Hand-over note after the visit to a car wash operator

The operator runs its own bays and repairs its machines itself. It wants an overhead touchless car wash that also dries the car. We would build 200 a year.

**Cars and bay**
- Cars up to 4.8 m long, 2.1 m over the mirrors and 1.9 m high.
- The bay is 4.8 m wide between its posts, 10 m long and 3.6 m high.
- Three pairs of posts stand 2,700 mm apart. Their brackets take M16 bolts 2,610 mm above the floor, 1,406 and 1,541 mm from the bay's centre line.
- The posts may carry 1,500 kg of machine.

**Supplies**
- Water at 100 bar, up to 105 L/min.
- Compressed air at 6 to 8 bar.
- 220 V three-phase behind a 125 A breaker, for 34.3 kW of rated power.

**Work**
- One run along the bay takes at most 17 s.
- Every face of the car is washed, front and rear included.
- Drying air leaves the side outlets at 55 m/s or more.
- Busy sites wash 80 cars a day with six runs each. The bearings it runs on should last five years.

**Safety**
- After an emergency stop the machine halts within 100 mm, also when everything is soapy.
- Anything that hangs beside the car gives way before it pushes with 80 N at bumper height, 0.5 m above the floor.
- No finger may reach a turning fan (ISO 13857).

**Upkeep**
- Everything is wet with alkaline and acid detergents.
- Two mechanics with hand tools and a hoist must change any motor or fan overnight.

Our shop cuts, folds and welds sheet and tube. It stocks inch sizes and has no press for large formed panels.

## Design

## What the bay and the car leave us

The brackets put the track at 2,610 mm, so the machine hangs from a bridge on two rails. Whatever washes the sides must pass round a car 2.1 m wide, and the dryers must then come close to the same car.

Load cases:
- Jets at 100 bar push 156 N up on the arm and 63 N outward on its leg.
- The carriage weighs about 865 kg; its front wheels carry 5.4 kN.
- At the home end the front wheels stand 865 mm beyond the first post.

## Reaching every face, then drying close

| Choice | Option | At the brief's limits | Result |
|---|---|---|---|
| Washing | Fixed arch, a leg each side | Same nozzles need 68 + 2 × 27 = 123 L/min; its jets never face front or rear | Loses |
| Washing | One turning L-shaped arm | 6 × 11.4 + 8 × 3.4 = 96 L/min | Chosen |
| Side dryers | Fixed close to the car | The turning leg passes with about 40 mm, so it can't yield far | Loses |
| Side dryers | Fixed clear of the arm | Outlets 310 mm further out, 570 mm from the car | Loses |
| Side dryers | Swung 20° by a cylinder | 260 mm from the car when drying, clear when washing | Chosen |
| Fan wheel | Backward-curved | About half of ρu² = 2.9 kPa, so some 50 m/s | Loses |
| Fan wheel | Forward-curved | About 2.5 kPa, so 64 m/s | Chosen |

Four top blowers stand in a row at the rear of the bridge, and one side dryer hangs at each end.

## Bridge and track

Three 120.65 mm square tubes with 5 mm walls join two end plates. The rear tube carries four blowers of about 70 kg: 721 N m / 85,600 mm³ = 8 MPa. Strength doesn't set this section.

The rails are the same tube with 6.35 mm walls. Their most stressed piece is the first lug with the carriage at home: about 1,330 N m / 12,800 mm³ = 104 MPa, against 235 MPa yield. Hooked keepers stop the carriage from lifting off.

## Travel on wet rails

A 0.37 kW brake motor and a 20:1 worm box turn both front wheels through one cross shaft, so neither side leads.

- Speed: 1,400 / 20 rev/min on 125 mm wheels gives 458 mm/s.
- Force: 2.52 N m × 20 × 0.78 / 0.0625 m = 630 N, against about 300 N of drag.
- Grip: 5.4 kN × 0.25 = 1,350 N. Polyurethane tyres suffice without a rack.
- Bearings: the wheel overhangs, so the outer 6206 carries 2.7 × 154 / 79 = 5.3 kN. (19.5 / 5.3)³ million turns is 19,500 km, almost 18 years at 3 km a day.

The encoder disc rides on an undriven wheel, which doesn't slip.

## An arm that gives way

A 0.75 kW servo and a 100:1 hollow worm box give 2.39 × 100 × 0.58 = 138 N m. The side jets aim at the pivot axis and add no torque; starting the arm (about 30 kg m², 0.84 rad/s in half a second) asks 50 N m. Water runs down the hollow shaft. Two taper roller bearings take the arm's overhang of about 270 N m, which puts 30 MPa into its 50.8 mm beam.

At the elbow the leg hangs on two crossed pins. Each is held by a sprung ball in a conical seat:
- Tilt: 1.77 kN × tan 31° × 66.4 mm ≈ 71 N m, about 95 N m with friction. The jets, less the leg's weight, ask 48 N m, so washing doesn't release it.
- Roll: 1.04 kN × tan 31° × 70 mm ≈ 44 N m, about 58 N m with friction.

Both travel 45° to hard stops, and a switch at each reports the release. Foam tube covers the leg.

## Blowers and their swing

The impeller is keyed straight onto a 5.5 kW two-pole motor. At 325 mm it runs at 49 m/s and still passes the scroll's 332 mm opening. Each duct has eight slots of 17 × 160 mm.

The cylinder works hardest at the parked end, where it holds the dryer out against its weight: 90 kg × 9.81 × 0.275 m = 243 N m. A 63 mm bore on a 142 mm lever gives 266 N m at 6 bar and 354 N m at 8 bar.

## Pieces, materials and processes

| Family | Material | Process | What it asks of the shape |
|---|---|---|---|
| End plates, brackets, beds | S235 | Laser, fold, weld, zinc, powder | Flat blanks, threads masked |
| Tubes, rails | S235 | Saw | Square ends, zinc vents |
| Fascias, covers, trays | DX51D | Laser, fold, powder | Straight folds |
| Scrolls, ducts | HDPE | Rotomould, rout | 5 mm wall, 18 mm edge radii |
| Impellers | S235 | Laser, roll, turn, weld, balance | Tabs and slots place 16 vanes |
| Inlet rings | DC01 | Spin | Round, steadily falling bell |
| Arm, pipes, knuckle | 304 | Saw, bend, mill, TIG | Room for welds and taps |
| Ball seats | 420 | Laser, harden, grind | Grinding stock |
| Axles, drive wheels, housings | C45 | Turn, broach | Steps from one axis |
| Idler wheels | Acetal | Turn | Web between the bearings |

At 200 machines a year rotomoulding suits the hollow shells: 600 scrolls of each hand. The pipes' wall is thinnest at the G3/4 end: 10 MPa × 26.4 / (2 × 3.63) = 36 MPa.

Motors, gearboxes, cylinders, bearings, rotary union, slip ring, nozzles, valves, energy chain and sensors are bought.

## Sixteen lines to a moving bridge

Water, chemicals, air, earth and twelve cables run in one energy chain beside the right rail. Its 250 mm radius is 18 diameters of the thickest cable and exceeds the water hose's 200 mm minimum. Heavy switchgear stays in the bay's cabinet; the carriage's control box holds only a 24 V sensor board.

## Building and repairing it

1. Weld and coat the bridge; fit drive and wheels.
2. Set the pivot's bearings, then add its gearbox.
3. Bolt in four complete blowers, then trays, arm and leg.
4. Fit the keepers, hang the side dryers and close the covers.
5. Slide the rails in under the wheels from both sides, because the dryers' outriggers and the valve bracket reach out below them. Hoist the whole, bolt it to the posts and lay in the chain.

The roof over the drives comes off with five screws. The blowers stand behind it, open above; each is held by four foot screws.

## Check against the brief

The ducts' breakaway, the 80 mm cylinder, the arm's brake, the roof's middle jet and the moved tray screws called for below are still missing from the model that follows; it can't be released without them.

- Car height: met, 2,130 mm under the top nozzles and 1,975 mm under the elbow's hood, which passes beside the car.
- Car width: met for a car on the centre line; how far off it drivers stop must be asked of the operator. The leg leaves 165 mm a side at its tip; beside a full-width roof at 1.9 m only 60 mm.
- Car length: met. 6,240 mm of travel less 910 mm between top and side outlets dries 5,330 mm.
- Bay: met. 4.25 m wide with dryers parked, 9.0 m long over the arm's sweep, 3.22 m high over the energy chain's loop.
- Brackets: met, by lugs 2,700 mm apart, drilled 1,406 and 1,541 mm from the centre line.
- Mass: 1,235 kg estimated; to be weighed.
- Water: met, 96 L/min.
- Electricity: met, 34.3 kW rated and 6 × 19 + 1.9 + 4.2 = 120 A. The fans must start one after another.
- Air: missed at 6 bar by the sum. The cylinder has 9% in hand before friction, which commonly takes 10%: 266 × 0.9 = 239 N m against 243 N m. An 80 mm bore gives 428 N m before friction, but that cylinder is about 33 mm longer between its eyes and 20 mm wider. Its lugs, its pins and its room over the motor's foot screws have to be worked out, and parking tested at 6 bar.
- Run: 13.6 s at full speed, which leaves 3.4 s for starting, stopping and the slow last 150 mm before home; to be tested.
- All faces washed: sides, front and rear met. The leg clears a corner 1.9 m high only while the pivot is less than √(1,110² − 1,050²) = 360 mm inside the car's end, which takes a little over 4,080 mm of the 6,240 mm travel. The roof is missed: at 1.9 m the innermost 40° jet, 165 mm from the axis and 230 mm up, ends 165 − 84 = 81 mm short of the middle. A jet aimed there must be added within the 105 L/min.
- Drying air: 64 m/s calculated; to be tested.
- Wheel bearings: met for load; their seals in detergent are to be tested.
- Emergency stop: about 90 mm for the carriage, of which 67 mm is braking at the limit of grip; to be tested. Not shown for the arm: its leg moves at 0.84 × 1.27 = 1.07 m/s, and a halt within 100 mm takes 134 N m at once, but the unpowered servo has no brake. It needs one and a slower turn, to be worked out together.
- Push at the bumper: missed. The leg lets go at (95 + 14 N m for its weight) / 1.56 m = 70 N, to be tested with aged grease. But the side dryers also hang down to bumper height, and they have no breakaway. Each duct needs a sprung joint at its collar that yields along and across the bay below 80 N at 0.5 m, with a switch that stops travel and swing; what holds it against blast and braking has to be worked out.
- Fingers: met. The inlet guard's twelve rings leave gaps of 7.2 mm, 55 mm ahead of the wheel; for gaps up to 8 mm ISO 13857 asks 20 mm of distance. Five rings would leave 23.5 mm, and a finger would reach the wheel. The outlets' slots, 19 mm wide at most, lie over 150 mm from it, where 120 mm is asked. The close guard may cost some air, so the outlet speed must be tested with it.
- Detergents: stainless, zinc and powder coats; to be tested.
- Overnight repair: to be tested.

Also open: the elbow's hood passes the rear tray with almost 4 mm at full roll, but two screw heads under it with only 1 mm. Welding can use that up, so these two screws must move out of the hood's circle. The leg yields outward only 20° to 35° while it passes a hanger or its dryer; its switch trips at 7°, and stopping within the rest has to be worked out.

design.py (build123d, millimetres) builds the pieces and their assembly, and ends with product, the parts list, where each made piece names the folder of its shop programs. Its other words: bodies: what moves as one, the first standing still; joins: how the copies of a body hold; joints: a tree, each at 0 in the pose drawn; stops: copies that meet at the end of a range; loops: pins that close a linkage; couples: gears, screws, belts and cables; followers: pushed along until they touch; springs: their two ends; cables: drawn only; order: each copy with the way it comes from, and how far; show: about six seconds of the product at work; stands: false if it is held, hung or bolted down; mounted: what a wall, door or bench holds; yearly: how many are made in a year; spec: the ratings, loads, sizes and flows of such a product; drives: what moves each axis; tools: tool points with their payload; unit: two parts of one bought reducer or screw. Part 1 of 5:

FILE: design.py
"""Overhead touchless car wash: a bridge on two rails, with a turning spray arm, four top blowers and two swinging side dryers."""
import functools
import math

from build123d import *


# Heights count from the deck, the underside of the cross tubes; y counts from the front fascia.
T_HOOD, T_PANEL, T_BOX, T_THIN, T_LIGHT, T_MID, T_BED, T_PLATE, T_HEAVY = 1.52, 1.9, 2.28, 3.04, 4.76, 6.35, 7.94, 9.53, 12.7
TUBE, TUBE_WALL, LIGHT_WALL = 120.65, 5, 3.175
PIPE, PIPE_WALL = 33.7, 5  # DN 25, heavy wall
G14, G38, G34 = 13.16, 16.66, 26.44  # ISO 228 pipe threads
PITCH = {4: 0.7, 5: 0.8, 6: 1, 8: 1.25, 10: 1.5, 12: 1.75, 16: 1.5, 25: 1.5, G14: 1.337, G38: 1.337, G34: 1.814}
BOSS_D, BOSS_L, BOSS_OUT = 19.05, 13, 22  # welded in for each nozzle
LEAD_IN, CLINCH_HOLE, CLINCH_M8_HOLE = 0.8, 6.4, 10.5
PANEL_R, FOLD_R = 8, 5  # inside radii of the long folds: fascias and covers; roof, tray and trough

# Track
RAIL_X, RAIL_Y, RAIL_Z, RAIL_L, RAIL_WALL = 1206, -65, 285, 7500, 6.35
RAIL_TOP = RAIL_Z + TUBE / 2
LUG_YS, LUG_L, LUG_H = (1000, 3700, 6400), 310, 90
BUFFER_UP, BUFFER_W, BUFFER_H, BUFFER_L = 77, 70, 32, 50
STOP_W, STOP_TOP, STOP_VENT, HOME_SOCKET = 130, 97, 42, (16, 19)
FLAG_L, FLAG_GAP, MAGNET = 160, 4.7, (140, 20, 8)  # the wheels' flanges leave 2.7 of play each way

# Cowl and switch at the left rail's home end: x and z count from the rail's middle
COWL = [(-108, STOP_TOP, 76), (-51, -80, 45), (108, -80, 50), (108, STOP_TOP, 45)]
COWL_D, COWL_R, COWL_WALL, COWL_DRAFT, COWL_SCREWS = 50, 40, 3, 3, [(92, -44), (95, 5)]
HOME_BLOCK, HOME_AT, HOME_RIBS = 80, (78, 74), (-4, 12, 28)
HOME_SCREWS, HOME_GRIP, HOME_LENS, HOME_PLUG = [(-24, z) for z in (-24, 24)], 18, 29, (-20, 14)

# Energy chain. Its radius is 18 diameters of the thickest cable, and a quarter more than the water hose's least.
CHAIN_W, CHAIN_H, CHAIN_ROOM, CHAIN_R, CHAIN_PITCH, CHAIN_END_L, CHAIN_SCREW = 276, 64, (250, 42), 250, 67, 90, 131.5
TROUGH_X, TROUGH_Y, TROUGH_Z, TROUGH_L, TROUGH_W, TROUGH_H = 1428, 960, RAIL_Z + 48, 2270, CHAIN_W + 4, 130
TROUGH_OUT, TROUGH_GAP, STUD_X, STUD_YS, CHAIN_EDGE = TROUGH_X - RAIL_X - TUBE / 2, 2, 90, (350, 1850), 3
TOW_Y, BIGHT_Y, CHAIN_Z = 905, 4660, TROUGH_Z + T_BOX + CHAIN_H / 2
GLIDE_W, GLIDE_H, GLIDE_PITCH, GLIDE_GAP, GLIDES, GLIDE_SCREWS = 15.875, 50.8, TROUGH_L / 2, 6, 3, (-450, 0, 450)
GLIDE_Z, ANCHOR_Y = T_BOX + CHAIN_H - GLIDE_H / 2, TROUGH_Y + GLIDES * GLIDE_PITCH + CHAIN_END_L / 2
WET_Y, SUPPLY_Y, DROP = 3150, 3990, (165, 335)  # the two plates under the trough, and where behind them the lines come down
WET = {"water": 30, "chemical": 22, "air": 10}  # the lines' diameters, from the rail outward
ELECTRIC = {"encoder": 6, "servo": 10, "travel": 10, "coils": 10, "signals": 10, "stop": 6, "left fan": 14, **{f"top fan {k + 1}": 14 for k in range(4)}, "right fan": 14}
LINES, WATER_R = WET | {"earth": 9} | ELECTRIC, 200  # the water hose is a DN 19 to EN 857 2SC
LINE_GAP = (CHAIN_ROOM[0] - sum(LINES.values())) / (len(LINES) + 1)
LINE_X = {name: TROUGH_X - CHAIN_ROOM[0] / 2 + (k + 1) * LINE_GAP + sum([*LINES.values()][:k]) + d / 2 for k, (name, d) in enumerate(LINES.items())}
BULKHEADS = {"water": (G34, 36, -107), "chemical": (G34, 32, -50), "air": (G14, 19, 0)}  # thread, across flats, x
CONNECTOR, FITTING_L = (25, 27), 45
CONNECTORS = {name: (20 * k - 100, 23 - 46 * (k % 2)) for k, name in enumerate(ELECTRIC)}

# Bridge
PLATE_X, DEPTH, TOP = 1106, 1200, 545
PLATE_OUT = PLATE_X + T_PLATE
FRONT_Y, MID_Y, REAR_Y = 135, 525, 975  # cross tubes
PIVOT_Y = (FRONT_Y + MID_Y) / 2
EAR = (545, 582)  # lifting eye
FEED_Z, FEED_SCREWS, FEED_TURN = 500, (244, 492), (1150, 660)  # where the lines pass the end plate, and the point they turn round
FEED_Y = {name: sum(FEED_TURN) - x for name, x in LINE_X.items() if name != "water"}
TOW_SCREWS = (TROUGH_X - CHAIN_SCREW, TROUGH_X + CHAIN_SCREW)
FRAME_EARTH, TRACK_EARTH = (420, 300), (-124, -35)
FASCIA_Z, COVER_Z, SHOULDER = (-20, 223), (223, 475), 20
PANEL_X, PANEL_SCREW_X, TAB_PITCH, TAB_ZS = PLATE_X - 1, 1060, 130, (110, 350)
SIGN_W, SIGN_H, SIGN_Z, SIGN_SCREWS = 1624, 160, 110, [(x, z) for x in (-875, 875) for z in (98, 122)]
LID_Y, LID_SCREW_Z, VENT_PITCH = (SHOULDER + 2, 526), 515, 68
STRIP_SCREWS = [(x, LID_Y[0] + 18) for x in (-1000, 0, 1000)]
FRONT_TRAY_X, FRONT_TRAY_W = 452, 396
FRONT_TRAY_SCREWS = [(x, y) for x in (-170, 170) for y in (FRONT_Y, MID_Y - 30)]
TRAY_DROP, TRAY_STEP, TRAY_NOTCH = 42, 578, (1000, 600)  # the rear tray hangs level with the blowers' outlets
TRAY_Z = -TRAY_DROP - T_HOOD
REAR_TRAY_SCREWS, TRAY_POSTS = [(x, MID_Y + 30) for x in (-970, -390, 390, 970)], [(x, REAR_Y) for x in (-1060, 1060)]
APRON_X, APRON_Y = 812, 1330  # the tray's apron shields the rear vents from the spray
APRON_BEARERS, APRON_SCREW_YS = (-500, 500), (REAR_Y, APRON_Y - 30)
FRONT_SONAR_Y, REAR_SONAR = 260, (0, 1100)
STOP_BUTTON, FASCIA_PORTS = (-545, 110), [(-945, 100), (-1010, 100), (-890, 100)]  # x and z in the rear fascia
FOAM_Y, FOAM_Z, FOAM_L, FOAM_JETS, FOAM_CLAMPS, CLAMP_PITCH = REAR_Y + TUBE / 2 + T_HEAVY + 25, 48, 1700, (-750, -250, 250, 750), (-580, 580), 52
VALVE_BOX, VALVE_BOX_AT, VALVE_BOX_SCREWS = (420, 240, 122), (-1035, DEPTH + 115 + T_MID, TRAY_Z), [(x, z) for x in (-1215, -1135) for z in (-15, 31)]
VALVES_AT, VALVE_SCREW, VALVE_FOOT, SIDE_SONAR, CHEMICAL_X, CHEMICAL_Z = (65, 60), 140, -36, (-116, -26), -1020, 17
SUMP, SUMP_X, DRAIN_AT, DRAIN_D = (180, 240, 68), 65, (80, 29), 25.4
STAY_X, STAY_W, STAY_LEAN = -882, 55, 40  # the bracket's slanted finger: its tip's inner corner, its width and its lean
SONAR_DOME, SONAR_LS = (176, 90, 60), (55, 105)  # across, deep and corner; the barrels of the two upper sensors and of the one in the dome
HOSE_DOWN, HOSE_CLIP_X, HOSE_CLIPS = 18, 20, (FRONT_Y, MID_Y - 30, REAR_Y)  # they keep the green hose above the arm
AIR_VALVE_X, AIR_VALVE_SCREW = 500, 40

# Travel drive
DRIVE_Y, IDLER_Y, KEEPER_Y = 170, 1010, 20
WHEEL_D, WHEEL_W, WHEEL_OUT, WHEEL_FLANGE, TYRE_BORE, TYRE_BAND, TYRE_W = 125, 75, 24, 13, 75, 85, 60
AXLE_Z = RAIL_TOP + WHEEL_D / 2
KEEPER_SCREWS = [(56, z) for z in (-95, 95)]
KEEPER_OVER, KEEPER_UNDER = 8, 2  # gaps to the rail; the upper one leaves the tyres room to flatten and wear
KEEPER_Z, KEEPER_MOUTH = RAIL_Z + (KEEPER_OVER - KEEPER_UNDER) / 2, TUBE + KEEPER_OVER + KEEPER_UNDER
TRAVEL = (RAIL_Y + BUFFER_L - KEEPER_Y, RAIL_Y + RAIL_L - BUFFER_L - DEPTH + KEEPER_Y)
GEARBOX_X, GEARBOX_FEET = -170, [(x, y) for x in (-35, 35) for y in (-40, 40)]
BEAM_W, BEAM_H = 50.8, 101.6
SHAFT_D, COUPLING_XS, COUPLING_L, CROSS_PIN = 25.4, (315, 915), 90, 23
HOUSING_PCD, HOUSING_L, HOUSING_SPIGOT = 104, 87, 8
BRACKET_SCREWS, BRACKET_R, SWITCH_UP, SWITCH_R = [(-15, 48), (15, 48)], 70, 24, 52.5
TEETH, TOOTH_R, TOOTH_PCD, TOOTH_GAP = 16, 62, 84, 2
ENCODER_ANGLE = 2.25 * 360 / TEETH  # two switches in quadrature tell the way, and count 6.1 mm a step

# Turned pieces: (diameter, length) steps outside and inside, and where they begin. Seats for 6206 and 32008 bearings are tight
DRIVE_WHEEL = ([(150, WHEEL_FLANGE), (TYRE_BORE + 0.08, WHEEL_W - WHEEL_FLANGE)], [(30, WHEEL_W)], 0)
IDLER_WHEEL = ([DRIVE_WHEEL[0][0], (WHEEL_D, WHEEL_W - WHEEL_FLANGE)], [(61.9, 21), (54, WHEEL_W - 42), (61.9, 21)], 0)  # the web between its bearings keeps it on them if the acetal creeps
DRIVE_AXLE = ([(SHAFT_D, 90), (30, 105), (38, 16), (29.96, WHEEL_W - 1)], [], -187)
IDLER_AXLE = ([(20, 32), (49, 10), (38, WHEEL_OUT - T_PLATE - 5), (30, WHEEL_W - 9.8)], [], -32)
AXLE_HOUSING = ([(80, HOUSING_L - 12), (125, 12), (80, HOUSING_SPIGOT)], [(61.97, 16), (54, HOUSING_L + HOUSING_SPIGOT - 32), (61.97, 16)], -HOUSING_L)
AXLE_SPACER = ([(38, HOUSING_L + HOUSING_SPIGOT - 32)], [(30.2, HOUSING_L + HOUSING_SPIGOT - 32)], 16 - HOUSING_L)
COUPLING = ([(43, COUPLING_L)], [(25.5, COUPLING_L)], -COUPLING_L / 2)
FAN_HUB = ([(68, 27), (60, 54)], [(38, 81)], 0)
PIVOT_SHAFT = ([(50, 10), (40, 301), (34.96, 152)], [(19.05, 463)], -143)
PIVOT_HOUSING = ([(90, 70), (138, 14), (95, 8)], [(67.96, 29), (60, 44), (67.96, 19)], 65)
PIVOT_SPACER = ([(50, 164)], [(40.1, 164)], -89)
HOME_COLLAR = ([(56, 20)], [(35, 20)], -10)
AXLE_THREAD, IDLER_THREAD, PIVOT_THREAD = (30, 1.5, -97, -86), (20, 2.5, -32, -5), (40, 1.5, 168, 156)  # diameter, pitch, from, to
AXLE_RELIEF, IDLER_RELIEF, PIVOT_RELIEF = (27.7, -86, -82.85), (16.4, -5, 0), (37.7, 152.85, 156)
# Keys to DIN 6885, and on the inch shafts to ANSI B17.1: shaft, width, height, depth in the shaft, length, middle
WHEEL_KEY, HUB_KEY, PIVOT_KEY, FAN_KEY = (30, 8, 7, 4, 63, WHEEL_OUT + 37), (40, 12, 8, 5, 36, -110), (35, 10, 8, 5, 90, 229), (38, 10, 8, 5, 63, 40)
INCH_KEY, KEY_ROOM = (SHAFT_D, 6.35, 6.35, 3.6), 0.3
GEAR_KEY, SLIDING_KEY = (*INCH_KEY, 63.5, GEARBOX_X), (*INCH_KEY, 31.75, -167)
WORM_50 = dict(centres=50, half=60, top=84, face=43.5, hollow=46, bore=GEAR_KEY[0], key=GEAR_KEY, flange=80, shaft=14)
WORM_75 = dict(centres=75, half=86, top=119, face=56, hollow=60, bore=PIVOT_KEY[0], key=PIVOT_KEY, flange=120, shaft=19)
SEAT_Z = AXLE_Z - WORM_50["half"] - T_PLATE

# Pivot
BED_Z, BED_W, PIVOT_PCD, PIVOT_FLANGE, SLIP_RING_Z, SLIP_RING_PCD = 149, 220, 115, PIVOT_HOUSING[0][1], 20, 79
PIVOT_BEARING_ZS, PIVOT_TOP = (75, 157), 320  # the locknut stands clear of housing and bed, for a hook spanner
UNION_PORT, UNION_REACH, UNION_TURN, INJECTOR_L, INJECTOR_PORTS = 92, 95, 45, 80, (18, 44)
WORM_Z = BED_Z + 3 * T_BED + WORM_75["face"]
STAY_SCREWS = [(60, -18), (60, 18)]

# Spray arm: x counts from the pivot. It hangs low enough for the elbow hood to roll from stop to stop under the rear tray.
HOOD_W, HOOD_TOP, HOOD_BOTTOM, HOOD_TAIL, HOOD_SCREW_Z = 126, -82, -182, -34, -133
ELBOW_TOP, ELBOW_TIP, ELBOW_HEEL, ELBOW_CROOK = 1200, (1292, -330), (1082, -350), 990
ARM_Z, ARM_TUBE, ARM_END, SADDLE_XS = -111, 50.8, 994, (205, 795)
LEAD_Y, LEAD_HOLE = 42, 13  # the knuckle switches' leads run beside the beam
HUB_X, HUB_W, HUB_H, HUB_BORE, HUB_SCREWS = (-32, 45), 100, 44, 40.05, [(y, z) for y in (-38, 38) for z in (-14, 14)]
MANIFOLD_X, MANIFOLD_Z, MANIFOLD_JETS = (125, 845), -161, (165, 280, 400, 520, 640, 760)
INLET_X, INLET_Y, INLET_OUT, ELBOW_REACH, ELBOW_TURN = 460, 43, 20, 40, 17  # the pivot's hose, 390 long, runs beside the manifold and feeds its middle
ROLL_GAP, END_PLAY, TRACK_T, TRACK_SCREWS = 2, 0.6, 6, [(-21, -46), (21, -46)]
TRACK_FACE = T_PLATE + TRACK_T
ROLL_BUSH = (30, 34, 42, ROLL_GAP, 14)  # bore, seat, flange, its thickness, length
KNUCKLE_X, KNUCKLE_W, KNUCKLE_L, KNUCKLE_NECK, KNUCKLE_SLOT, DRIVER_HOLE = ARM_END + TRACK_FACE + ROLL_GAP, 40, 140, 60, 18, 20
SPINDLE_END = TRACK_FACE + 2 * ROLL_GAP + KNUCKLE_NECK + END_PLAY
SPINDLE = ([(29.94, SPINDLE_END + 6)], [], -6)
TILT_X, TILT_Z, CAM_R, HEAD_W, HEAD_TAIL, HEAD_NECK, PORT_DOWN = 1110, -265, 55, 39.2, 72, 50, 46
HEAD_R, HEAD_FLAT, CAM_W, CAM_FOOT, CAM_SLOT, CAM_PINS = 54, 51, 96, 17, T_PLATE + 0.3, [(-35, 25), (35, 25)]
# Each ball sits in a cone with flanks of 31 degrees, too shallow to jam; its bore and its track are packed with waterproof grease.
# The tilt detent lets go at 71 N m without friction and at 95 greased; the side jets, less the leg's weight, ask 48.
# The roll detent lets go at 44 and 58 N m; an emergency stop asks 18.
ROLL_DETENT = dict(ball=25, seat=15, wire=5, coils=5, fitted=44, free=50.5, screw=(10, 16))
TILT_DETENT = dict(ball=30, seat=18, wire=6, coils=7, fitted=68, free=81, screw=(12, 30))
DETENTS, RAMP, ROLL_BALL_R, TILT_SEAT_R = (ROLL_DETENT, TILT_DETENT), 31, 70, math.sqrt(CAM_R ** 2 - TILT_DETENT["seat"] ** 2 / 4)
KNUCKLE_TOP, KNUCKLE_FOOT = HOOD_TOP - T_HOOD - ARM_Z, TILT_Z + CAM_R + 1.5 - ARM_Z
TILT = (TILT_X - KNUCKLE_X, TILT_Z - ARM_Z)
CHEEK_BOLTS, ELBOW_SCREWS, ROLL_SWITCH_DOWN, TILT_SWITCH = [(27, -38), (50, -42), (126, -52)], (30, 128), 41, (-22, 34)
TARGET_D, TARGET_DEEP = 16, 5  # the tilt switch looks into a hole, and meets its edge once the leg has yielded by 7 degrees
RELIEF_D, RELIEF_DEEP, RELIEF_DOWN = 30, 11, 39  # the roll switch sees the rib between two reliefs, and no metal from 16 degrees on
BREAKAWAY, CHEEK_R, CHEEK_EDGES, STOP_PIN = 45, 26, (-55, 80), 10  # the cheek's edges face so many degrees from straight down
ROLL_STOP_W, ROLL_STOP_OUT = 22.225, 14
UPPER_LEG, LOWER_LEG, LEG_SLOPE, KNEE_ANGLE, KNEE_R, SLEEVE_D, SLEEVE_WALL = 593, 1192, 20, 22, 200, 108, 37
LEG_TILTS = math.radians(LEG_SLOPE), math.radians(KNEE_ANGLE - LEG_SLOPE)
DECK_Z = UPPER_LEG * math.cos(LEG_TILTS[0]) + LOWER_LEG * math.cos(LEG_TILTS[1]) + SLEEVE_D / 2 * math.sin(LEG_TILTS[1]) - TILT_Z  # z = 0 is the leg's tip, which hangs 310 over the bay's floor
UPPER_JETS, LOWER_JETS, JET_WINDOW = (180, 440), [155 + 185 * k for k in range(6)], 38  # the fans, of 65 degrees, clear the foam, and the lower ones meet 145 from the nozzles

# Blower: x toward the outlet's side, y up, z from the scroll's back toward the inlet
SCROLL_R, SCROLL_STEP, SCROLL_D, THROAT_IN, THROAT_DROP = 303, 30, 200, 71, 300
SHELL_WALL, SHELL_EDGE, DOME = 5, 18, 24  # the dome closes the moulding and is routed off
INLET_D, SPIGOT_D, RING_D, RING_PCD, GUARD_PCD, LEDGE = 332, 232, 408, 358, 290, 10
GUARD_RINGS, GUARD_STEP, GUARD_WIRE = 12, 20.4, 3  # gaps of 7.2 keep fingers off the wheel (ISO 13857)
STRIP_ANGLES = (15, 30)  # two sunk screws under the ring keep each nut strip in the scroll
RING_LINE = [(RING_D / 2, T_BOX), (161, T_BOX), (156, -LEDGE), (121, -LEDGE, 12), (118, -58), (108, -58)]  # the bell falls steadily
FLANGE_PCD, MOTOR_H, MOTOR_FEET_Z, MOTOR_FEET = 265, 132, -159, [(x, y) for x in (-108, 108) for y in (-70, 70)]  # IEC 132S B35
MOTOR_GLAND = (75, 160, -89)
# The impeller must pass the inlet, so its vanes curve forward: 49 m/s at the tips make about 2.5 kPa, and 3100 m3/h leave 0.02 m2 of slots at 64 m/s.
IMPELLER_D, EYE_D, DISC_Z, BLADES = 325, 220, FAN_HUB[0][0][1] - T_THIN, 16
BLADE_R, BLADE_ARC, BLADE_H, BLADE_AT, BLADE_TURN, TAB_ARC = 31, 100, 106, 133, 127, 30
# Each coated wheel is balanced in two planes to ISO 21940 G 6.3, 60 g mm a plane, by clips on its vanes; the balancing machine gives their places.
BALANCE_CLIPS = [(3, -40), (10, 40)]  # vane and height
FAN_PITCH, FAN_Z = 551, TUBE + T_PLATE + MOTOR_H
FAN_XS = [s * (SCROLL_R + 2.5 + k * FAN_PITCH) for s, k in ((-1, 1), (-1, 0), (1, 0), (1, 1))]
DUCT_NECK, DUCT_SHOULDER, DUCT_BEAK, DUCT_TIP, DUCT_HEEL = 335, (-30, -511), (-118, -545), (85, -1342), (274, -1226)
LIP_W, HEEL_W, HEEL_R, DUCT_WEDGE = 76, 130, 130, 16
SLOT_W, SLOT_L, SLOT_FIRST, SLOT_PITCH, SLOT_ROWS = 17, 160, 122, 190, (-13.5, 13.5)  # too narrow for a hand (ISO 13857)
BEAD, BEAD_R = [(218, -395, 130), (200, -930, 118)], 38
STRAP_W, STRAP_LEG, STRAP_SCREW = 12, 32, 24
COLLAR_H, COLLAR_W, COLLAR_SCREW_X, COLLAR_SCREW_Y = 60, 70, 60, 19
COLLAR_SCREW_XS = [(SCROLL_R + THROAT_IN) / 2 + s * COLLAR_SCREW_X for s in (-1, 1)]

# Dryer hanger and swing
HANGER_X, HANGER_W, HANGER_Z, WING_X = 1315, 2 * (FRONT_Y - T_LIGHT), (-375, 210), 1368
HANGER_BOLTS, HANGER_HOLE, HANGER_VENT = [(y, z) for y in (-86, 86) for z in (12, 112)], (70, 165), 47
SWING_X, SWING_Z, SWING_ON_FAN, DRYER_LEAN = 1365, -125, (-202, 356), 9
PARKED, DRYER_AHEAD = -20, 70  # the cylinder's two ends are the drying and the parked place; the motor stands ahead of the plane that the leg yields in
CRADLE_Y, SWING_ARM_Z, SWING_TUBE, SWING_TUBE_L, SWING_PIN_D = MOTOR_H + T_PLATE, 98, 34.925, 243.4, 19.94
EYE_UP, EYE_W, ROD_EYE_X, PIN_GRIP = 42, 33.6, 122, 54
BUSH_D, BUSH_L, STROKE, PISTON_X, PISTON_L = 23, 20, 50, 79, 26
SWING_BUSH = (20, BUSH_D, 30, 1.5, BUSH_L)

# Control box, which holds only the 24 V sensor board: x and y count from its middle
BOX, BOX_AT, BOX_LIP, BEARER_XS, BEARER_SCREW = (260, 280, 120), (-375, 360, TUBE + T_MID), 22, (-95, 5), 98
BOX_LID_SCREWS = [(x, y) for x in (-120, 0, 120) for y in (-153, 153)] + [(-143, 0), (143, 0)]
GASKET, GASKET_SHUT, SPACER_D = 6, 4, 8
BOARD, BOARD_X, BOARD_Z, BOARD_HOLES = (90, 250), 71, 12, [(x, y) for x in (-39, 39) for y in (-120, -40, 40, 120)]
SOCKETS = ("sign", "front sonar", "side sonar", "chemical valves", "slip ring", "home", "left reeds", "encoder A", "encoder B", "right reeds", "limit", "air valves", "rear sonar", "arm home")
SOCKET_X, SOCKET_YS, ENTRY_Z, ENTRY_W = 25, {name: 16 * k - 104 for k, name in enumerate(SOCKETS)}, 75, 228
PLUG_X, PLUG_YS, PORT_ZS, PORT_D = -28, {"power": -100, "signals": -5, "coils": 70}, {"signals": 85, "coils": 55}, 20


# ---------------------------------------------------------------- sketches and features
X, Y, Z = Vector(1, 0, 0), Vector(0, 1, 0), Vector(0, 0, 1)
CUT = Mode.SUBTRACT


def sin(degrees):
    return math.sin(math.radians(degrees))


def cos(degrees):
    return math.cos(math.radians(degrees))


def tan(degrees):
    return math.tan(math.radians(degrees))


def circle_of(diameter, count, start=0):
    """Points evenly spaced on a circle."""
    return [(diameter / 2 * cos(start + 360 * k / count), diameter / 2 * sin(start + 360 * k / count)) for k in range(count)]


def grid(first, second):
    return [(a, b) for a in first for b in second]


def both(size):
    return (-size, size)


def at(origin, z=Z, x=None):
    """A place with its own z, and its own x where that matters."""
    return Plane(origin, x_dir=x or (Y if abs(Vector(z).X) > 0.99 else X - Vector(z) * Vector(z).X), z_dir=z).location


def front(y):
    """The plane at y, with coordinates x and z; it extrudes toward the viewer."""
    return Plane.XZ.offset(-y)


def outline(corners, plane=Plane.XY):
    """A polygon; a third number rounds its corner."""
    with BuildSketch(plane) as sketch:
        with BuildLine():
            Polyline([c[:2] for c in corners], close=True)
        make_face()
        for corner in corners:
            if len(corner) > 2:
                fillet(sketch.vertices().sort_by_distance((*corner[:2], 0))[0], corner[2])
    return sketch.sketch


def folded(line, thickness, plane, radius=None):
    """The section of a bent sheet, which lies to the left of the line; a third number is that bend's own inside radius."""
    points = [Vector(p[:2]) for p in line]
    ways = [(b - a).normalized() for a, b in zip(points, points[1:])]
    near, far = [], []
    for given, p, before, after in zip(line, points, [ways[0], *ways], [*ways, ways[-1]]):
        inside = given[2] if len(given) > 2 else radius or thickness
        q = p + Z.cross(before + after) * (thickness / (1 + before.dot(after)))
        turn = before.cross(after).Z
        near.append((p.X, p.Y, inside + thickness * (turn > 0)) if abs(turn) > 0.01 else (p.X, p.Y))
        far.append((q.X, q.Y, inside + thickness * (turn < 0)) if abs(turn) > 0.01 else (q.X, q.Y))
    return outline(near + far[::-1], plane)


def oblong(a0, a1, b0, b1, radius=None):
    """The corners of a rectangle."""
    return [(a, b, radius) if radius else (a, b) for a, b in ((a0, b0), (a1, b0), (a1, b1), (a0, b1))]


def box_section(width, height, wall, plane):
    with BuildSketch(plane) as sketch:
        RectangleRounded(width, height, 2 * wall)
        RectangleRounded(width - 2 * wall, height - 2 * wall, wall, mode=CUT)
    return sketch.sketch


def prism(corners, plane, amount, mode=Mode.ADD):
    extrude(outline(corners, plane), amount, dir=plane.z_dir, mode=mode)


def turned(profile, mode=Mode.ADD):
    """Revolves (diameter, z) corners about z."""
    revolve(outline([(c[0] / 2, *c[1:]) for c in profile], Plane.XZ), Axis.Z, mode=mode)


def block(x0, x1, y0, y1, z0, z1, mode=Mode.ADD):
    with Locations((x0, y0, z0)):
        Box(x1 - x0, y1 - y0, z1 - z0, align=Align.MIN, mode=mode)


def boss(diameter, start, way, length, mode=Mode.ADD):
    with Locations(at(start, way)):
        Cylinder(diameter / 2, length, align=(Align.CENTER, Align.CENTER, Align.MIN), mode=mode)


def holes(diameter, starts, way, depth):
    with Locations([at(p, way) for p in starts]):
        Cylinder(diameter / 2, depth, align=(Align.CENTER, Align.CENTER, Align.MIN), mode=CUT)


def hexagon(across, z0, z1):
    prism(circle_of(across / cos(30), 6), Plane.XY.offset(z0), z1 - z0)


def keyway(width, length, plane, depth, mode=CUT):
    """A round-ended slot along the plane's x, sunk against its z."""
    with BuildSketch(plane) as sketch:
        SlotOverall(length, width)
    extrude(sketch.sketch, depth, dir=-plane.z_dir, mode=mode)


def stepped(steps, z, sign=1):
    """(diameter, z) corners along a shaft (sign 1) or a bore (-1), with a lead-in on each edge."""
    corners, sizes = [], [-sign * math.inf, *(d for d, _ in steps), -sign * math.inf]
    for before, (d, length), after in zip(sizes, steps, sizes[2:]):
        eased = d - 2 * sign * LEAD_IN
        corners += [(eased, z), (d, z + LEAD_IN)] if sign * (d - before) > 2 else [(d, z)]
        z += length
        corners += [(d, z - LEAD_IN), (eased, z)] if sign * (d - after) > 2 else [(d, z)]
    return corners


def lathed(outside, inside, z):
    skin = stepped(outside, z)
    turned(skin + (stepped(inside, z, -1) if inside else [(0, z), (0, skin[-1][1])])[::-1])


def ring(inner, outer, z0, z1, mode=Mode.ADD):
    turned(oblong(inner, outer, z0, z1), mode)


def core_of(thread):
    """The tap drill."""
    size = thread - PITCH[thread]
    return round(size + 0.001, 1) if size < 13 else round(size * 2) / 2


def drilled(diameter, starts, way, depth):
    """Blind holes that end in the drill's point."""
    holes(diameter, starts, way, depth)
    with Locations([at(Vector(p) + way * depth, way) for p in starts]):
        Cone(diameter / 2, 0, 0.3 * diameter, align=(Align.CENTER, Align.CENTER, Align.MIN), mode=CUT)


def tapped(thread, starts, way, depth):
    holes(thread, starts, way, depth)
    drilled(core_of(thread), starts, way, depth + 2 * PITCH[thread])


def key_seat(shaft, width, height, depth, length, middle):
    keyway(width, length, Plane((shaft / 2, 0, middle), x_dir=Z, z_dir=X), depth)


def key_place(shaft, width, height, depth, length, middle):
    return at((shaft / 2 - depth, 0, middle), X, Z)


def fitted_key(shaft, width, height, depth, length, middle):
    keyway(width, length, Plane((shaft / 2 - depth + height, 0, middle), x_dir=Z, z_dir=X), height, Mode.ADD)


def keyway_reach(shaft, width, height, depth, length, middle):
    return shaft / 2 - depth + height + KEY_ROOM


def hub_keyway(key, z0, z1):
    block(0, keyway_reach(*key), *both(key[1] / 2), z0, z1, CUT)


def sunk(mouth, starts, way, flank=45):
    """Countersinks and conical seats."""
    with Locations([at(Vector(p) - way, way) for p in starts]):
        Cone(mouth / 2 + 1 / tan(flank), 0, mouth / 2 * tan(flank) + 1, align=(Align.CENTER, Align.CENTER, Align.MIN), mode=CUT)


def tub(length, width, height, t):
    """A box folded from one sheet, open at the top, with a relief at each corner."""
    for plane, across, along in ((Plane.YZ, width / 2, length / 2), (Plane.XZ, length / 2, width / 2)):
        extrude(folded([(-across, height), (-across, 0), (across, 0), (across, height)], t, plane), along - 3 * t, both=True)
    for s in both(1):
        block(*both(length / 2 - t - 0.2), *sorted((s * width / 2, s * (width / 2 - t))), 3 * t, height)
        block(*sorted((s * length / 2, s * (length / 2 - t))), *both(width / 2 - t - 0.2), 3 * t, height)


def ball_rise(detent):
    """From the seat's mouth to the ball's centre."""
    return (detent["ball"] / cos(RAMP) - detent["seat"] * tan(RAMP)) / 2


def spring_seat(detent):
    """From the ball's centre to the spring's end."""
    return math.sqrt(detent["wire"] * (detent["ball"] - detent["wire"]))


def spring_room(detent):
    """From the seat's mouth to the bore's floor, where the cap lies while the spring is slack."""
    return ball_rise(detent) + spring_seat(detent) + detent["free"] + T_LIGHT


def along_leg(distance):
    """The point so far down the leg's centre line from the tilt pin, and the way its jets point there."""
    if distance <= UPPER_LEG:
        return Vector(0, 0, -distance), -X
    beyond = distance - UPPER_LEG
    return Vector(-beyond * sin(KNEE_ANGLE), 0, -UPPER_LEG - beyond * cos(KNEE_ANGLE)), Vector(-cos(KNEE_ANGLE), 0, sin(KNEE_ANGLE))


LEG_JETS = [along_leg(d) for d in (*UPPER_JETS, *(UPPER_LEG + d for d in LOWER_JETS))]
LEG_DOWN = Vector(-sin(KNEE_ANGLE), 0, -cos(KNEE_ANGLE))
LEG_PIPE_END, KNEE_SETBACK = UPPER_LEG + LOWER_LEG - 22, KNEE_R * sin(KNEE_ANGLE / 2) / cos(KNEE_ANGLE / 2)
SEAT_WAY = Vector(sin(LEG_SLOPE), 0, cos(LEG_SLOPE))
TILT_STOPS = [Vector(sin(a), 0, -cos(a)) * ((CHEEK_R + STOP_PIN / 2) / cos(BREAKAWAY)) for a in CHEEK_EDGES]
ROLL_STOP = Rot(-BREAKAWAY, 0, 0) * Pos(0, -(KNUCKLE_W + T_HEAVY) / 2, -(KNUCKLE_W + ROLL_STOP_W) / 2)
ROLL_BORE, TILT_BORE = spring_room(ROLL_DETENT) - ROLL_GAP, TILT[1] + TILT_SEAT_R + spring_room(TILT_DETENT) - KNUCKLE_FOOT
STRIP_HOLES = [(RING_PCD / 2 * cos(a), RING_PCD / 2 * sin(a)) for a in STRIP_ANGLES]
SCROLL_SINKS = [(x, y, SCROLL_D) for a in STRIP_ANGLES for x, y in circle_of(RING_PCD, 4, a)]
HOUSING_SCREWS, TURN_BOX_SCREWS = circle_of(PIVOT_PCD, 2, 22.5) + circle_of(PIVOT_PCD, 2, -22.5), circle_of(PIVOT_PCD, 4)
FACE_SCREWS = [Vector(x, y, WORM_75["face"]).rotate(Axis.Z, turn) for turn, screws in ((90, BRACKET_SCREWS), (UNION_TURN, STAY_SCREWS)) for x, y in screws]
ENCODER_SWITCHES = [(IDLER_Y + TOOTH_R * sin(a), AXLE_Z + TOOTH_R * cos(a)) for a in both(ENCODER_ANGLE / 2)]
LIP_WAY, BACK_WAY = (Vector(DUCT_TIP) - Vector(DUCT_BEAK)).normalized(), (Vector(DUCT_HEEL) - Vector(SCROLL_R, -THROAT_DROP - COLLAR_H)).normalized()
SLOTS = [Vector(DUCT_BEAK) + LIP_WAY * (SLOT_FIRST + k * SLOT_PITCH) for k in range(4)]
STRAPS, LIP_CORNER = [(a + b) / 2 for a, b in zip(SLOTS, SLOTS[1:])], LIP_W / 2 - SHELL_EDGE + SHELL_EDGE / cos(DUCT_WEDGE)


# ---------------------------------------------------------------- covers
def make_fascia(rear=False):
    low, high = FASCIA_Z
    with BuildPart() as fascia:
        extrude(folded([(SHOULDER, high), (0, high), (0, low), (SHOULDER, low)], T_PANEL, Plane.YZ, PANEL_R), PANEL_X, both=True)
        with BuildSketch(Plane.XZ):
            with Locations(grid(both(PANEL_SCREW_X), [TAB_ZS[0] + z for z in both(TAB_PITCH / 2)])):
                Circle(3.5)
            if rear:  # vents for the fan motors, the service stop's hole and the lines' ports
                with Locations(grid(FAN_XS, (130, 155, 180))):
                    SlotOverall(200, 10)
                with Locations((-STOP_BUTTON[0], STOP_BUTTON[1])):
                    Circle(11.25)
                with Locations([(-x, z) for x, z in FASCIA_PORTS]):
                    Circle(12.5)
                with Locations((-CHEMICAL_X, CHEMICAL_Z)):
                    Circle(19)
            else:
                with Locations((0, SIGN_Z)):
                    RectangleRounded(SIGN_W, SIGN_H, 2)
                with Locations(SIGN_SCREWS):  # slots under the heads take up the sign's length
                    SlotOverall(10, 7)
        extrude(amount=-T_PANEL, mode=CUT)
    return fascia.part


def make_cover(rear=False):
    low, high = COVER_Z
    with BuildPart() as cover:
        extrude(folded([(SHOULDER, high), (0, high - SHOULDER), (0, low), (SHOULDER, low)], T_PANEL, Plane.YZ, PANEL_R), PANEL_X, both=True)
        with BuildSketch(Plane.XZ):
            with Locations(grid(both(PANEL_SCREW_X), [TAB_ZS[1] + z for z in both(TAB_PITCH / 2)])):
                Circle(3.5)
            if rear:  # cooling air for the fan motors
                with Locations(grid(FAN_XS, [305])), GridLocations(19, 0, 9, 1):
                    Rectangle(10, 120)
        extrude(amount=-T_PANEL, mode=CUT)
    return cover.part


def make_vent_strip():
    near, top = LID_Y[0], TOP - T_HOOD
    with BuildPart() as strip:
        extrude(folded([(near + 30, top), (near, top), (near, COVER_Z[1] - 5)], T_HOOD, Plane.YZ, FOLD_R), PANEL_X, both=True)
        holes(7, [(x, near, LID_SCREW_Z) for x in both(PANEL_SCREW_X)], Y, T_HOOD)
        holes(CLINCH_HOLE, [(x, y, top) for x, y in STRIP_SCREWS], -Z, T_HOOD)
        with BuildSketch(front(near)):
            for count, z in ((30, TOP - 20), (23, TOP - 38)):
                with Locations((0, z)), GridLocations(VENT_PITCH, 0, count, 1):
                    SlotOverall(VENT_PITCH / 2, 10)
        extrude(amount=-T_HOOD, mode=CUT)
    return strip.part


def make_lid():
    """Comes off by itself, to reach the drives and the control box"""
    near, far = LID_Y
    with BuildPart() as lid:
        extrude(folded([(far, COVER_Z[1] + 20), (far, TOP), (near + 3, TOP)], T_HOOD, Plane.YZ, FOLD_R), PANEL_X, both=True)
        holes(7, [(x, far, LID_SCREW_Z) for x in both(PANEL_SCREW_X)], -Y, T_HOOD)
        holes(6, [(x, y, TOP) for x, y in STRIP_SCREWS], -Z, T_HOOD)
    return lid.part


def make_front_tray():
    with BuildPart() as tray:
        prism(oblong(*both(FRONT_TRAY_W / 2), SHOULDER + 5, MID_Y - 2, 6), Plane.XY, -T_HOOD)
        holes(6, FRONT_TRAY_SCREWS, -Z, T_HOOD)
        holes(30.5, [(0, FRONT_SONAR_Y)], -Z, T_HOOD)
    return tray.part


def make_rear_tray():
    """A shallow pan that closes the underside round the blowers' throats; the green hose enters it at a front corner."""
    notch_x, notch_y = TRAY_NOTCH
    with BuildPart() as tray:
        extrude(folded([(MID_Y + 2, -T_HOOD), (TRAY_STEP, -T_HOOD), (TRAY_STEP, TRAY_Z), (APRON_Y, TRAY_Z), (APRON_Y, FASCIA_Z[0] - 2)], T_HOOD, Plane.YZ, FOLD_R), PLATE_X - 10, both=True)
        for s in both(1):
            block(*sorted((s * notch_x, s * PLATE_X)), MID_Y, notch_y, TRAY_Z, 0, CUT)
            block(*sorted((s * APRON_X, s * PLATE_X)), DEPTH - 10, APRON_Y, TRAY_Z, 0, CUT)
        with BuildSketch():
            with Locations([(x - math.copysign(SCROLL_R + THROAT_IN, x) / 2, REAR_Y + MOTOR_FEET_Z - T_THIN - SCROLL_D / 2) for x in FAN_XS]):
                RectangleRounded(SCROLL_R - THROAT_IN + 8, SCROLL_D + 20, 8)
            with Locations(REAR_TRAY_SCREWS + TRAY_POSTS + grid(APRON_BEARERS, APRON_SCREW_YS)):
                SlotOverall(9, 6)
            with Locations([(x, FOAM_Y) for x in FOAM_JETS]):
                SlotOverall(190, 40)
            with Locations(REAR_SONAR):
                Circle(15.25)
        extrude(amount=TRAY_Z, mode=CUT)
    return tray.part


def make_wing():
    """The end bracket's face, with its cut-outs and the ear that shields the fan cable."""
    root, face = PLATE_X + 1, front(T_LIGHT / 2)
    with BuildPart() as wing:
        prism([(root, FASCIA_Z[0]), (1235, -28, 200), (HANGER_X, -50), (WING_X, -50), (WING_X, -25, 6), (1430, -25, 20), (1430, 45, 12), (WING_X, 45, 6),
               (WING_X, 222, 38), (1280, 222, 100), (1190, 206, 200), (root, 210)], face, T_LIGHT)
        prism([(1145, 122, 4), (1232, 122, 4), (1232, 88, 4), (1145, 88, 4)], face, T_LIGHT, CUT)
        prism([(1244, 122, 4), (1325, 122, 4), (1275, 40, 6)], face, T_LIGHT, CUT)
        holes(14, [(1134, -T_LIGHT, 70)], Y, 2 * T_LIGHT)
        holes(10, [(1345, -T_LIGHT, 52), (1408, -T_LIGHT, 20)], Y, 2 * T_LIGHT)
    return wing.part


def make_hanger():
    low, high = HANGER_Z
    edge, half = HANGER_X + 45, HANGER_W / 2
    with BuildPart() as hanger:
        extrude(folded([(1410, half), (HANGER_X, half), (HANGER_X, -half), (1410, -half)], T_MID, Plane.XY.offset(low), 8), high - low, dir=Z)
        prism([(edge, low), (edge, SWING_Z - 60), (SWING_X + 36, SWING_Z - 5, 30), (edge, SWING_Z + 85), (edge, high), (1420, high), (1420, low)], front(half), HANGER_W, CUT)
        holes(20.5, [(SWING_X, -half, SWING_Z)], Y, HANGER_W)
        holes(40, [(HANGER_X, y, HANGER_HOLE[1]) for y in both(HANGER_HOLE[0])], X, T_MID)
        holes(14, [(HANGER_X, off, TUBE / 2 + off) for off in both(HANGER_VENT)], X, T_MID)  # the outrigger's vent and drain in the zinc bath
    return hanger.part


def make_swing_arm():
    x, y = SWING_ON_FAN
    with BuildPart() as arm:
        prism([(-130, CRADLE_Y), (35, CRADLE_Y), (x - 2, y + 44, 26), (x - 44, y + 22, 26)], Plane.XY, T_PLATE)
        prism([(-108, CRADLE_Y + 30, 6), (-48, CRADLE_Y + 30, 6), (x + 55, y - 48, 5)], Plane.XY, T_PLATE, CUT)
        holes(SWING_TUBE + 0.275, [SWING_ON_FAN], Z, T_PLATE)
    return arm.part


def make_valve_bracket():
    """Carries the valve box; the sump leans on its slanted finger."""
    top, low, tip = FASCIA_Z[0] - 2, -50, TRAY_Z - SUMP[2]
    inner, outer = (STAY_X - (z - tip) * tan(STAY_LEAN) for z in (top, low))
    with BuildPart() as bracket:
        prism([(-PLATE_X, top, 2), (-PLATE_X, 145), (-1360, 145, 20), (-1386, -45, 30), (-1240, -78, 120), (-1130, low, 120),
               (outer - STAY_W, low, 8), (STAY_X - STAY_W, tip, 4), (STAY_X, tip, 3), (inner, top, 8)], Plane.XZ, -T_MID)
        holes(6, [(x, 0, z) for x, z in VALVE_BOX_SCREWS], Y, T_MID)
        holes(24, [(-1270, 0, 25)], Y, T_MID)
    return bracket.part


def make_valve_box():
    """Open at the top; it drains into the sump."""
    length, width, height = VALVE_BOX
    x, _, z = VALVE_BOX_AT
    with BuildPart() as box:
        tub(*VALVE_BOX, T_BOX)
        holes(7, [(a - x, -width / 2, b - z) for a, b in VALVE_BOX_SCREWS], Y, T_BOX)
        holes(30, [(CHEMICAL_X - x, -width / 2, CHEMICAL_Z - z), (-PANEL_SCREW_X - x, -width / 2, TAB_ZS[0] - TAB_PITCH / 2 - z)], Y, T_BOX)
        holes(6, [(VALVES_AT[0] + a, VALVES_AT[1] + VALVE_FOOT) for a in both(VALVE_SCREW / 2)], Z, T_BOX)
        holes(30.5, [SIDE_SONAR], Z, T_BOX)
        holes(30, [(SUMP_X + a, -50) for a in both(45)], Z, T_BOX)
    return box.part


def make_sump():
    """Keeps leaking concentrate off the cars. Its corners are welded shut as it goes under the valve box, and drawn open"""
    with BuildPart() as sump:
        tub(*SUMP, T_BOX)
        holes(DRAIN_D + 0.2, [(SUMP[0] / 2, *DRAIN_AT)], -X, T_BOX)
    return sump.part


def make_drain_boss():
    with BuildPart() as part:
        ring(G38, DRAIN_D, -BOSS_L, 0)
    return part.part


def sonar_dome_section(plane):
    across, deep, corner = SONAR_DOME
    return folded([(15.25, 0), (across / 2 - 5, 0), (across / 2, deep)], T_HOOD, plane, corner)


def make_sonar_dome():
    """Shields the side sensor, whose nut draws it up against the valve box."""
    with BuildPart() as dome:
        revolve(sonar_dome_section(Plane.XZ), Axis.Z)
        split(bisect_by=Plane.XY.offset(SONAR_DOME[1]), keep=Keep.BOTTOM)
        holes(4, [(0, 24)], Z, 5)  # weep hole
    return dome.part


def cowl_body(inset):
    with BuildPart() as body:
        with BuildSketch(Plane.XZ):
            add(outline(COWL))
            if inset:
                offset(amount=-inset)
        extrude(amount=COWL_D - inset, taper=COWL_DRAFT)
        fillet(body.edges().group_by(Axis.Y)[0], COWL_R - inset)
    return body.part


def make_cowl():
    """Keeps the spray off the home switch's plug, and off the hole by which its lead enters the rail."""
    x, z = (middle - HOME_BLOCK / 2 - 1 for middle in HOME_AT)
    skin, inside = cowl_body(0), cowl_body(COWL_WALL)
    with BuildPart() as room:
        add(inside)
        with Locations([at((a, 0, b), -Y) for a, b in COWL_SCREWS]):  # cored screw posts
            Cone(3.6, 4.2, COWL_D, align=(Align.CENTER, Align.CENTER, Align.MIN), mode=CUT)
            Cone(1.8, 1.35, COWL_D, align=(Align.CENTER, Align.CENTER, Align.MIN))
        add(inside, mode=Mode.INTERSECT)
    with BuildPart() as cowl:
        add(skin)
        add(room.part, mode=CUT)
        extrude(outline(oblong(x, x + HOME_BLOCK, z, z + HOME_BLOCK, 7), Plane.XZ), COWL_D, taper=-1, mode=CUT)
    return cowl.part


def hood_channel(start, end):
    low, half = ELBOW_HEEL[1] - 5, HOOD_W / 2
    extrude(folded([(half, low), (half, HOOD_TOP), (-half, HOOD_TOP), (-half, low)], T_HOOD, Plane.YZ.offset(start)), end - start, dir=X)


def crook(x):
    """The height of the elbow's inner edge."""
    return HOOD_BOTTOM + (x - ELBOW_CROOK) * (ELBOW_HEEL[1] - HOOD_BOTTOM) / (ELBOW_HEEL[0] - ELBOW_CROOK)


def make_arm_hood():
    end = KNUCKLE_X - ROLL_GAP
    with BuildPart() as hood:
        hood_channel(HOOD_TAIL, end)
        prism([(HOOD_TAIL, 0), (HOOD_TAIL, HOOD_BOTTOM, 45), (ELBOW_CROOK, HOOD_BOTTOM, 30), (end, crook(end)), (end, 0)], front(HOOD_W), 2 * HOOD_W, Mode.INTERSECT)
        prism([(HOOD_TAIL, -40), (85, -40, 10), (85, 40, 10), (HOOD_TAIL, 40)], Plane.XY.offset(HOOD_TOP), -T_HOOD, CUT)
        holes(6, [(x, -HOOD_W, HOOD_SCREW_Z) for x in SADDLE_XS], Y, 2 * HOOD_W)
    return hood.part


def make_elbow_hood(rear=False):
    """Two shells, butt welded, that roll with the knuckle."""
    slope = (ELBOW_TIP[0] - ELBOW_TOP) / (HOOD_TOP - ELBOW_TIP[1])
    with BuildPart() as hood:
        hood_channel(KNUCKLE_X, ELBOW_TIP[0])
        prism([(KNUCKLE_X, 0), (KNUCKLE_X, crook(KNUCKLE_X)), (*ELBOW_HEEL, 6), (*ELBOW_TIP, 6), (ELBOW_TOP + 8 * slope, HOOD_TOP - 8), (ELBOW_TOP - 6, HOOD_TOP - 8), (ELBOW_TOP - 6, 0)],
              front(HOOD_W), 2 * HOOD_W, Mode.INTERSECT)
        extrude(folded([(ELBOW_TOP + 175 * slope, HOOD_TOP - 175), (ELBOW_TOP, HOOD_TOP), (ELBOW_TOP - 20, HOOD_TOP)], T_HOOD, Plane.XZ), HOOD_W / 2 - 4, both=True)
        with BuildSketch(front(HOOD_W)):
            with Locations([(1135 + 18 * k, -233 - 33 * k) for k in range(3)]):
                SlotOverall(135, 11)
        extrude(amount=2 * HOOD_W, mode=CUT)
        holes(6, [(KNUCKLE_X + x, 0, HOOD_TOP) for x in ELBOW_SCREWS], -Z, T_HOOD)
        block(KNUCKLE_X, KNUCKLE_X + ROLL_STOP_OUT, -51, -14, HOOD_TOP - T_HOOD, HOOD_TOP, CUT)  # clears the roll stop
        split(bisect_by=front(20), keep=Keep.BOTTOM if rear else Keep.TOP)
    return hood.part


def leg_tube(outer, wall, end):
    """A straight, the knee and a second straight."""
    knee = UPPER_LEG - KNEE_SETBACK
    for diameter, mode in ((outer, Mode.ADD), (outer - 2 * wall, CUT)):
        boss(diameter, along_leg(HEAD_TAIL)[0], -Z, knee - HEAD_TAIL, mode)
        with BuildSketch(Plane.XY.offset(-knee)) as section:
            Circle(diameter / 2)
        revolve(section.sketch, Axis((-KNEE_R, 0, -knee), Y), KNEE_ANGLE, mode=mode)
        boss(diameter, along_leg(UPPER_LEG + KNEE_SETBACK)[0], LEG_DOWN, end - UPPER_LEG - KNEE_SETBACK, mode)


def foam_tube(top, bottom, jets):
    ring(SLEEVE_D - 2 * SLEEVE_WALL, SLEEVE_D, -bottom, -top)
    drilled(JET_WINDOW, [(-SLEEVE_D / 2, 0, -down) for down in jets], X, SLEEVE_D / 2)


def make_upper_sleeve():
    """Two lengths of foam tube are mitred and glued at the knee, where the pipe's bend presses into them."""
    with BuildPart() as sleeve:
        foam_tube(HEAD_TAIL, UPPER_LEG + SLEEVE_D, UPPER_JETS)
        split(bisect_by=Plane(Z * -UPPER_LEG, z_dir=Z.rotate(Axis.Y, KNEE_ANGLE / 2)), keep=Keep.TOP)
    return sleeve.part


def make_lower_sleeve():
    with BuildPart() as sleeve:
        foam_tube(-SLEEVE_D, LOWER_LEG, LOWER_JETS)
        split(bisect_by=Plane((0, 0, 0), z_dir=Z.rotate(Axis.Y, -KNEE_ANGLE / 2)), keep=Keep.BOTTOM)
    return sleeve.part


# ---------------------------------------------------------------- blowers and ducts
@functools.cache
def scroll_body(inset):
    """The closed moulding, or with inset the room in it: four arcs, each a step tighter, and a straight throat."""
    s, r = SCROLL_STEP / 2, SCROLL_R - SCROLL_STEP / 2 - inset
    drop, inner = THROAT_DROP + DOME - inset, THROAT_IN + inset
    tongue = (inner, -s - math.sqrt((r - 3 * SCROLL_STEP) ** 2 - (inner + s) ** 2))
    ends = [(s + r, -s), (s, r - s), (3 * s - r, s), (-s, 5 * s - r), tongue]
    with BuildPart() as body:
        with BuildSketch(Plane.XY.offset(inset)):
            with BuildLine():
                for k in range(4):
                    RadiusArc(ends[k], ends[k + 1], k * SCROLL_STEP - r)
                Polyline(tongue, (inner, -drop), (s + r, -drop), ends[0])
            make_face()
            fillet(vertices().sort_by_distance((*tongue, 0))[0], 12 + inset)
        extrude(amount=SCROLL_D - 2 * inset)
        fillet(body.edges().filter_by(Plane.XY) + body.edges().filter_by(Axis.Z).group_by(Axis.Y)[0], SHELL_EDGE - inset)
    return body.part

def make_scroll(hand):
    with BuildPart() as scroll:
        add(scroll_body(0))
        add(scroll_body(SHELL_WALL), mode=CUT)
        split(bisect_by=front(-THROAT_DROP), keep=Keep.BOTTOM)
        holes(INLET_D, [(0, 0, SCROLL_D)], -Z, SHELL_WALL)
        holes(9, [(x, y, SCROLL_D) for x, y in circle_of(RING_PCD, 8)], -Z, SHELL_WALL)
        holes(SPIGOT_D, [(0, 0)], Z, SHELL_WALL)
        holes(14, circle_of(FLANGE_PCD, 4, 45), Z, SHELL_WALL)
        holes(9, [(x, COLLAR_SCREW_Y - THROAT_DROP) for x in COLLAR_SCREW_XS], Z, SCROLL_D)
        if hand < 0:
            mirror(about=Plane.YZ, mode=Mode.REPLACE)
        holes(4.5, SCROLL_SINKS, -Z, SHELL_WALL)
        sunk(SUNK_HEADS[4][0], SCROLL_SINKS, -Z)
    return scroll.part


@functools.cache
def duct_body(inset):
    """The closed moulding, or with inset the room in it: it thins toward the heel and wedges in toward the lip."""
    top, neck = DOME - THROAT_DROP, -THROAT_DROP - COLLAR_H
    with BuildPart() as body:
        with BuildSketch():
            add(outline([(SCROLL_R, top), (THROAT_IN, top), (THROAT_IN, -DUCT_NECK, 12), (*DUCT_SHOULDER, 80), DUCT_BEAK, DUCT_TIP, (*DUCT_HEEL, HEEL_R), (SCROLL_R, neck)]))
            offset(amount=-SHELL_EDGE, kind=Kind.INTERSECTION)
        extrude(amount=SCROLL_D / 2 - SHELL_EDGE, both=True)
        for s in both(1):
            split(bisect_by=Plane((0, neck, s * (SCROLL_D / 2 - SHELL_EDGE)), z_dir=(0, (HEEL_W - SCROLL_D) / 2, s * (neck - DUCT_HEEL[1]))), keep=Keep.BOTTOM)
            split(bisect_by=Plane((*DUCT_BEAK, s * (LIP_W / 2 - SHELL_EDGE)), z_dir=LIP_WAY.cross(Z) * sin(DUCT_WEDGE) + Z * s * cos(DUCT_WEDGE)), keep=Keep.BOTTOM)
        offset(amount=SHELL_EDGE - inset, kind=Kind.ARC)
        for s in both(1):  # a stiffening bead in each cheek
            start, end = (Vector(x, y, s * z) for x, y, z in BEAD)
            with BuildSketch(Plane((start + end) / 2, x_dir=end - start, z_dir=(end - start).cross(Z) * s)):
                SlotCenterToCenter((end - start).length, 2 * (BEAD_R + inset))
                split(bisect_by=Plane.XZ, keep=Keep.BOTTOM)
            revolve(axis=Axis(start, end - start), mode=CUT)
    return body.part


def on_cheek(s, back):
    """The place on a duct's cheek so far back from the lip, in a strap's frame."""
    return at((-back * cos(DUCT_WEDGE), 0, s * (LIP_CORNER + back * sin(DUCT_WEDGE))), Vector(sin(DUCT_WEDGE), 0, s * cos(DUCT_WEDGE)))


def strap_places(hand):
    return [at((hand * point.X, point.Y), Z, Vector(hand * LIP_WAY.Y, -LIP_WAY.X)) for point in STRAPS]


def make_lip_strap():
    """Ties the duct's cheeks together between two air slots."""
    corners = [on_cheek(s, back).position for s in both(1) for back in (0, STRAP_LEG)[::s]]
    with BuildPart() as strap:
        extrude(folded([(p.X, p.Z) for p in corners[::-1]], T_HOOD, Plane.XZ, SHELL_EDGE - 1), STRAP_W / 2, both=True)
        with Locations([on_cheek(s, STRAP_SCREW) for s in both(1)]):
            Cylinder(2.25, 4 * T_HOOD, mode=CUT)
    return strap.part


def make_duct(hand):
    with BuildPart() as duct:
        add(duct_body(0))
        add(duct_body(SHELL_WALL), mode=CUT)
        split(bisect_by=front(-THROAT_DROP), keep=Keep.TOP)
        for middle, row in grid(SLOTS, SLOT_ROWS):  # square to the duct's back, on which it lies to be routed
            keyway(SLOT_W, SLOT_L, Plane(middle + Z * row, x_dir=BACK_WAY, z_dir=BACK_WAY.cross(Z)).offset(30), 62)
        holes(9, [(x, -COLLAR_SCREW_Y - THROAT_DROP, -SCROLL_D / 2) for x in COLLAR_SCREW_XS], Z, SCROLL_D)
        with Locations([strap * on_cheek(s, STRAP_SCREW) for strap in strap_places(1) for s in both(1)]):
            Cylinder(1.6, 3 * SHELL_WALL, mode=CUT)
        if hand < 0:
            mirror(about=Plane.YZ, mode=Mode.REPLACE)
    return duct.part


def make_inlet_ring():
    with BuildPart() as inlet:
        revolve(folded(RING_LINE, T_BOX, Plane.XZ, 5), Axis.Z)
        holes(9, circle_of(RING_PCD, 8), Z, T_BOX)
        holes(CLINCH_HOLE, [(x, y, -LEDGE) for x, y in circle_of(GUARD_PCD, 4, 22.5)], -Z, T_BOX)
    return inlet.part
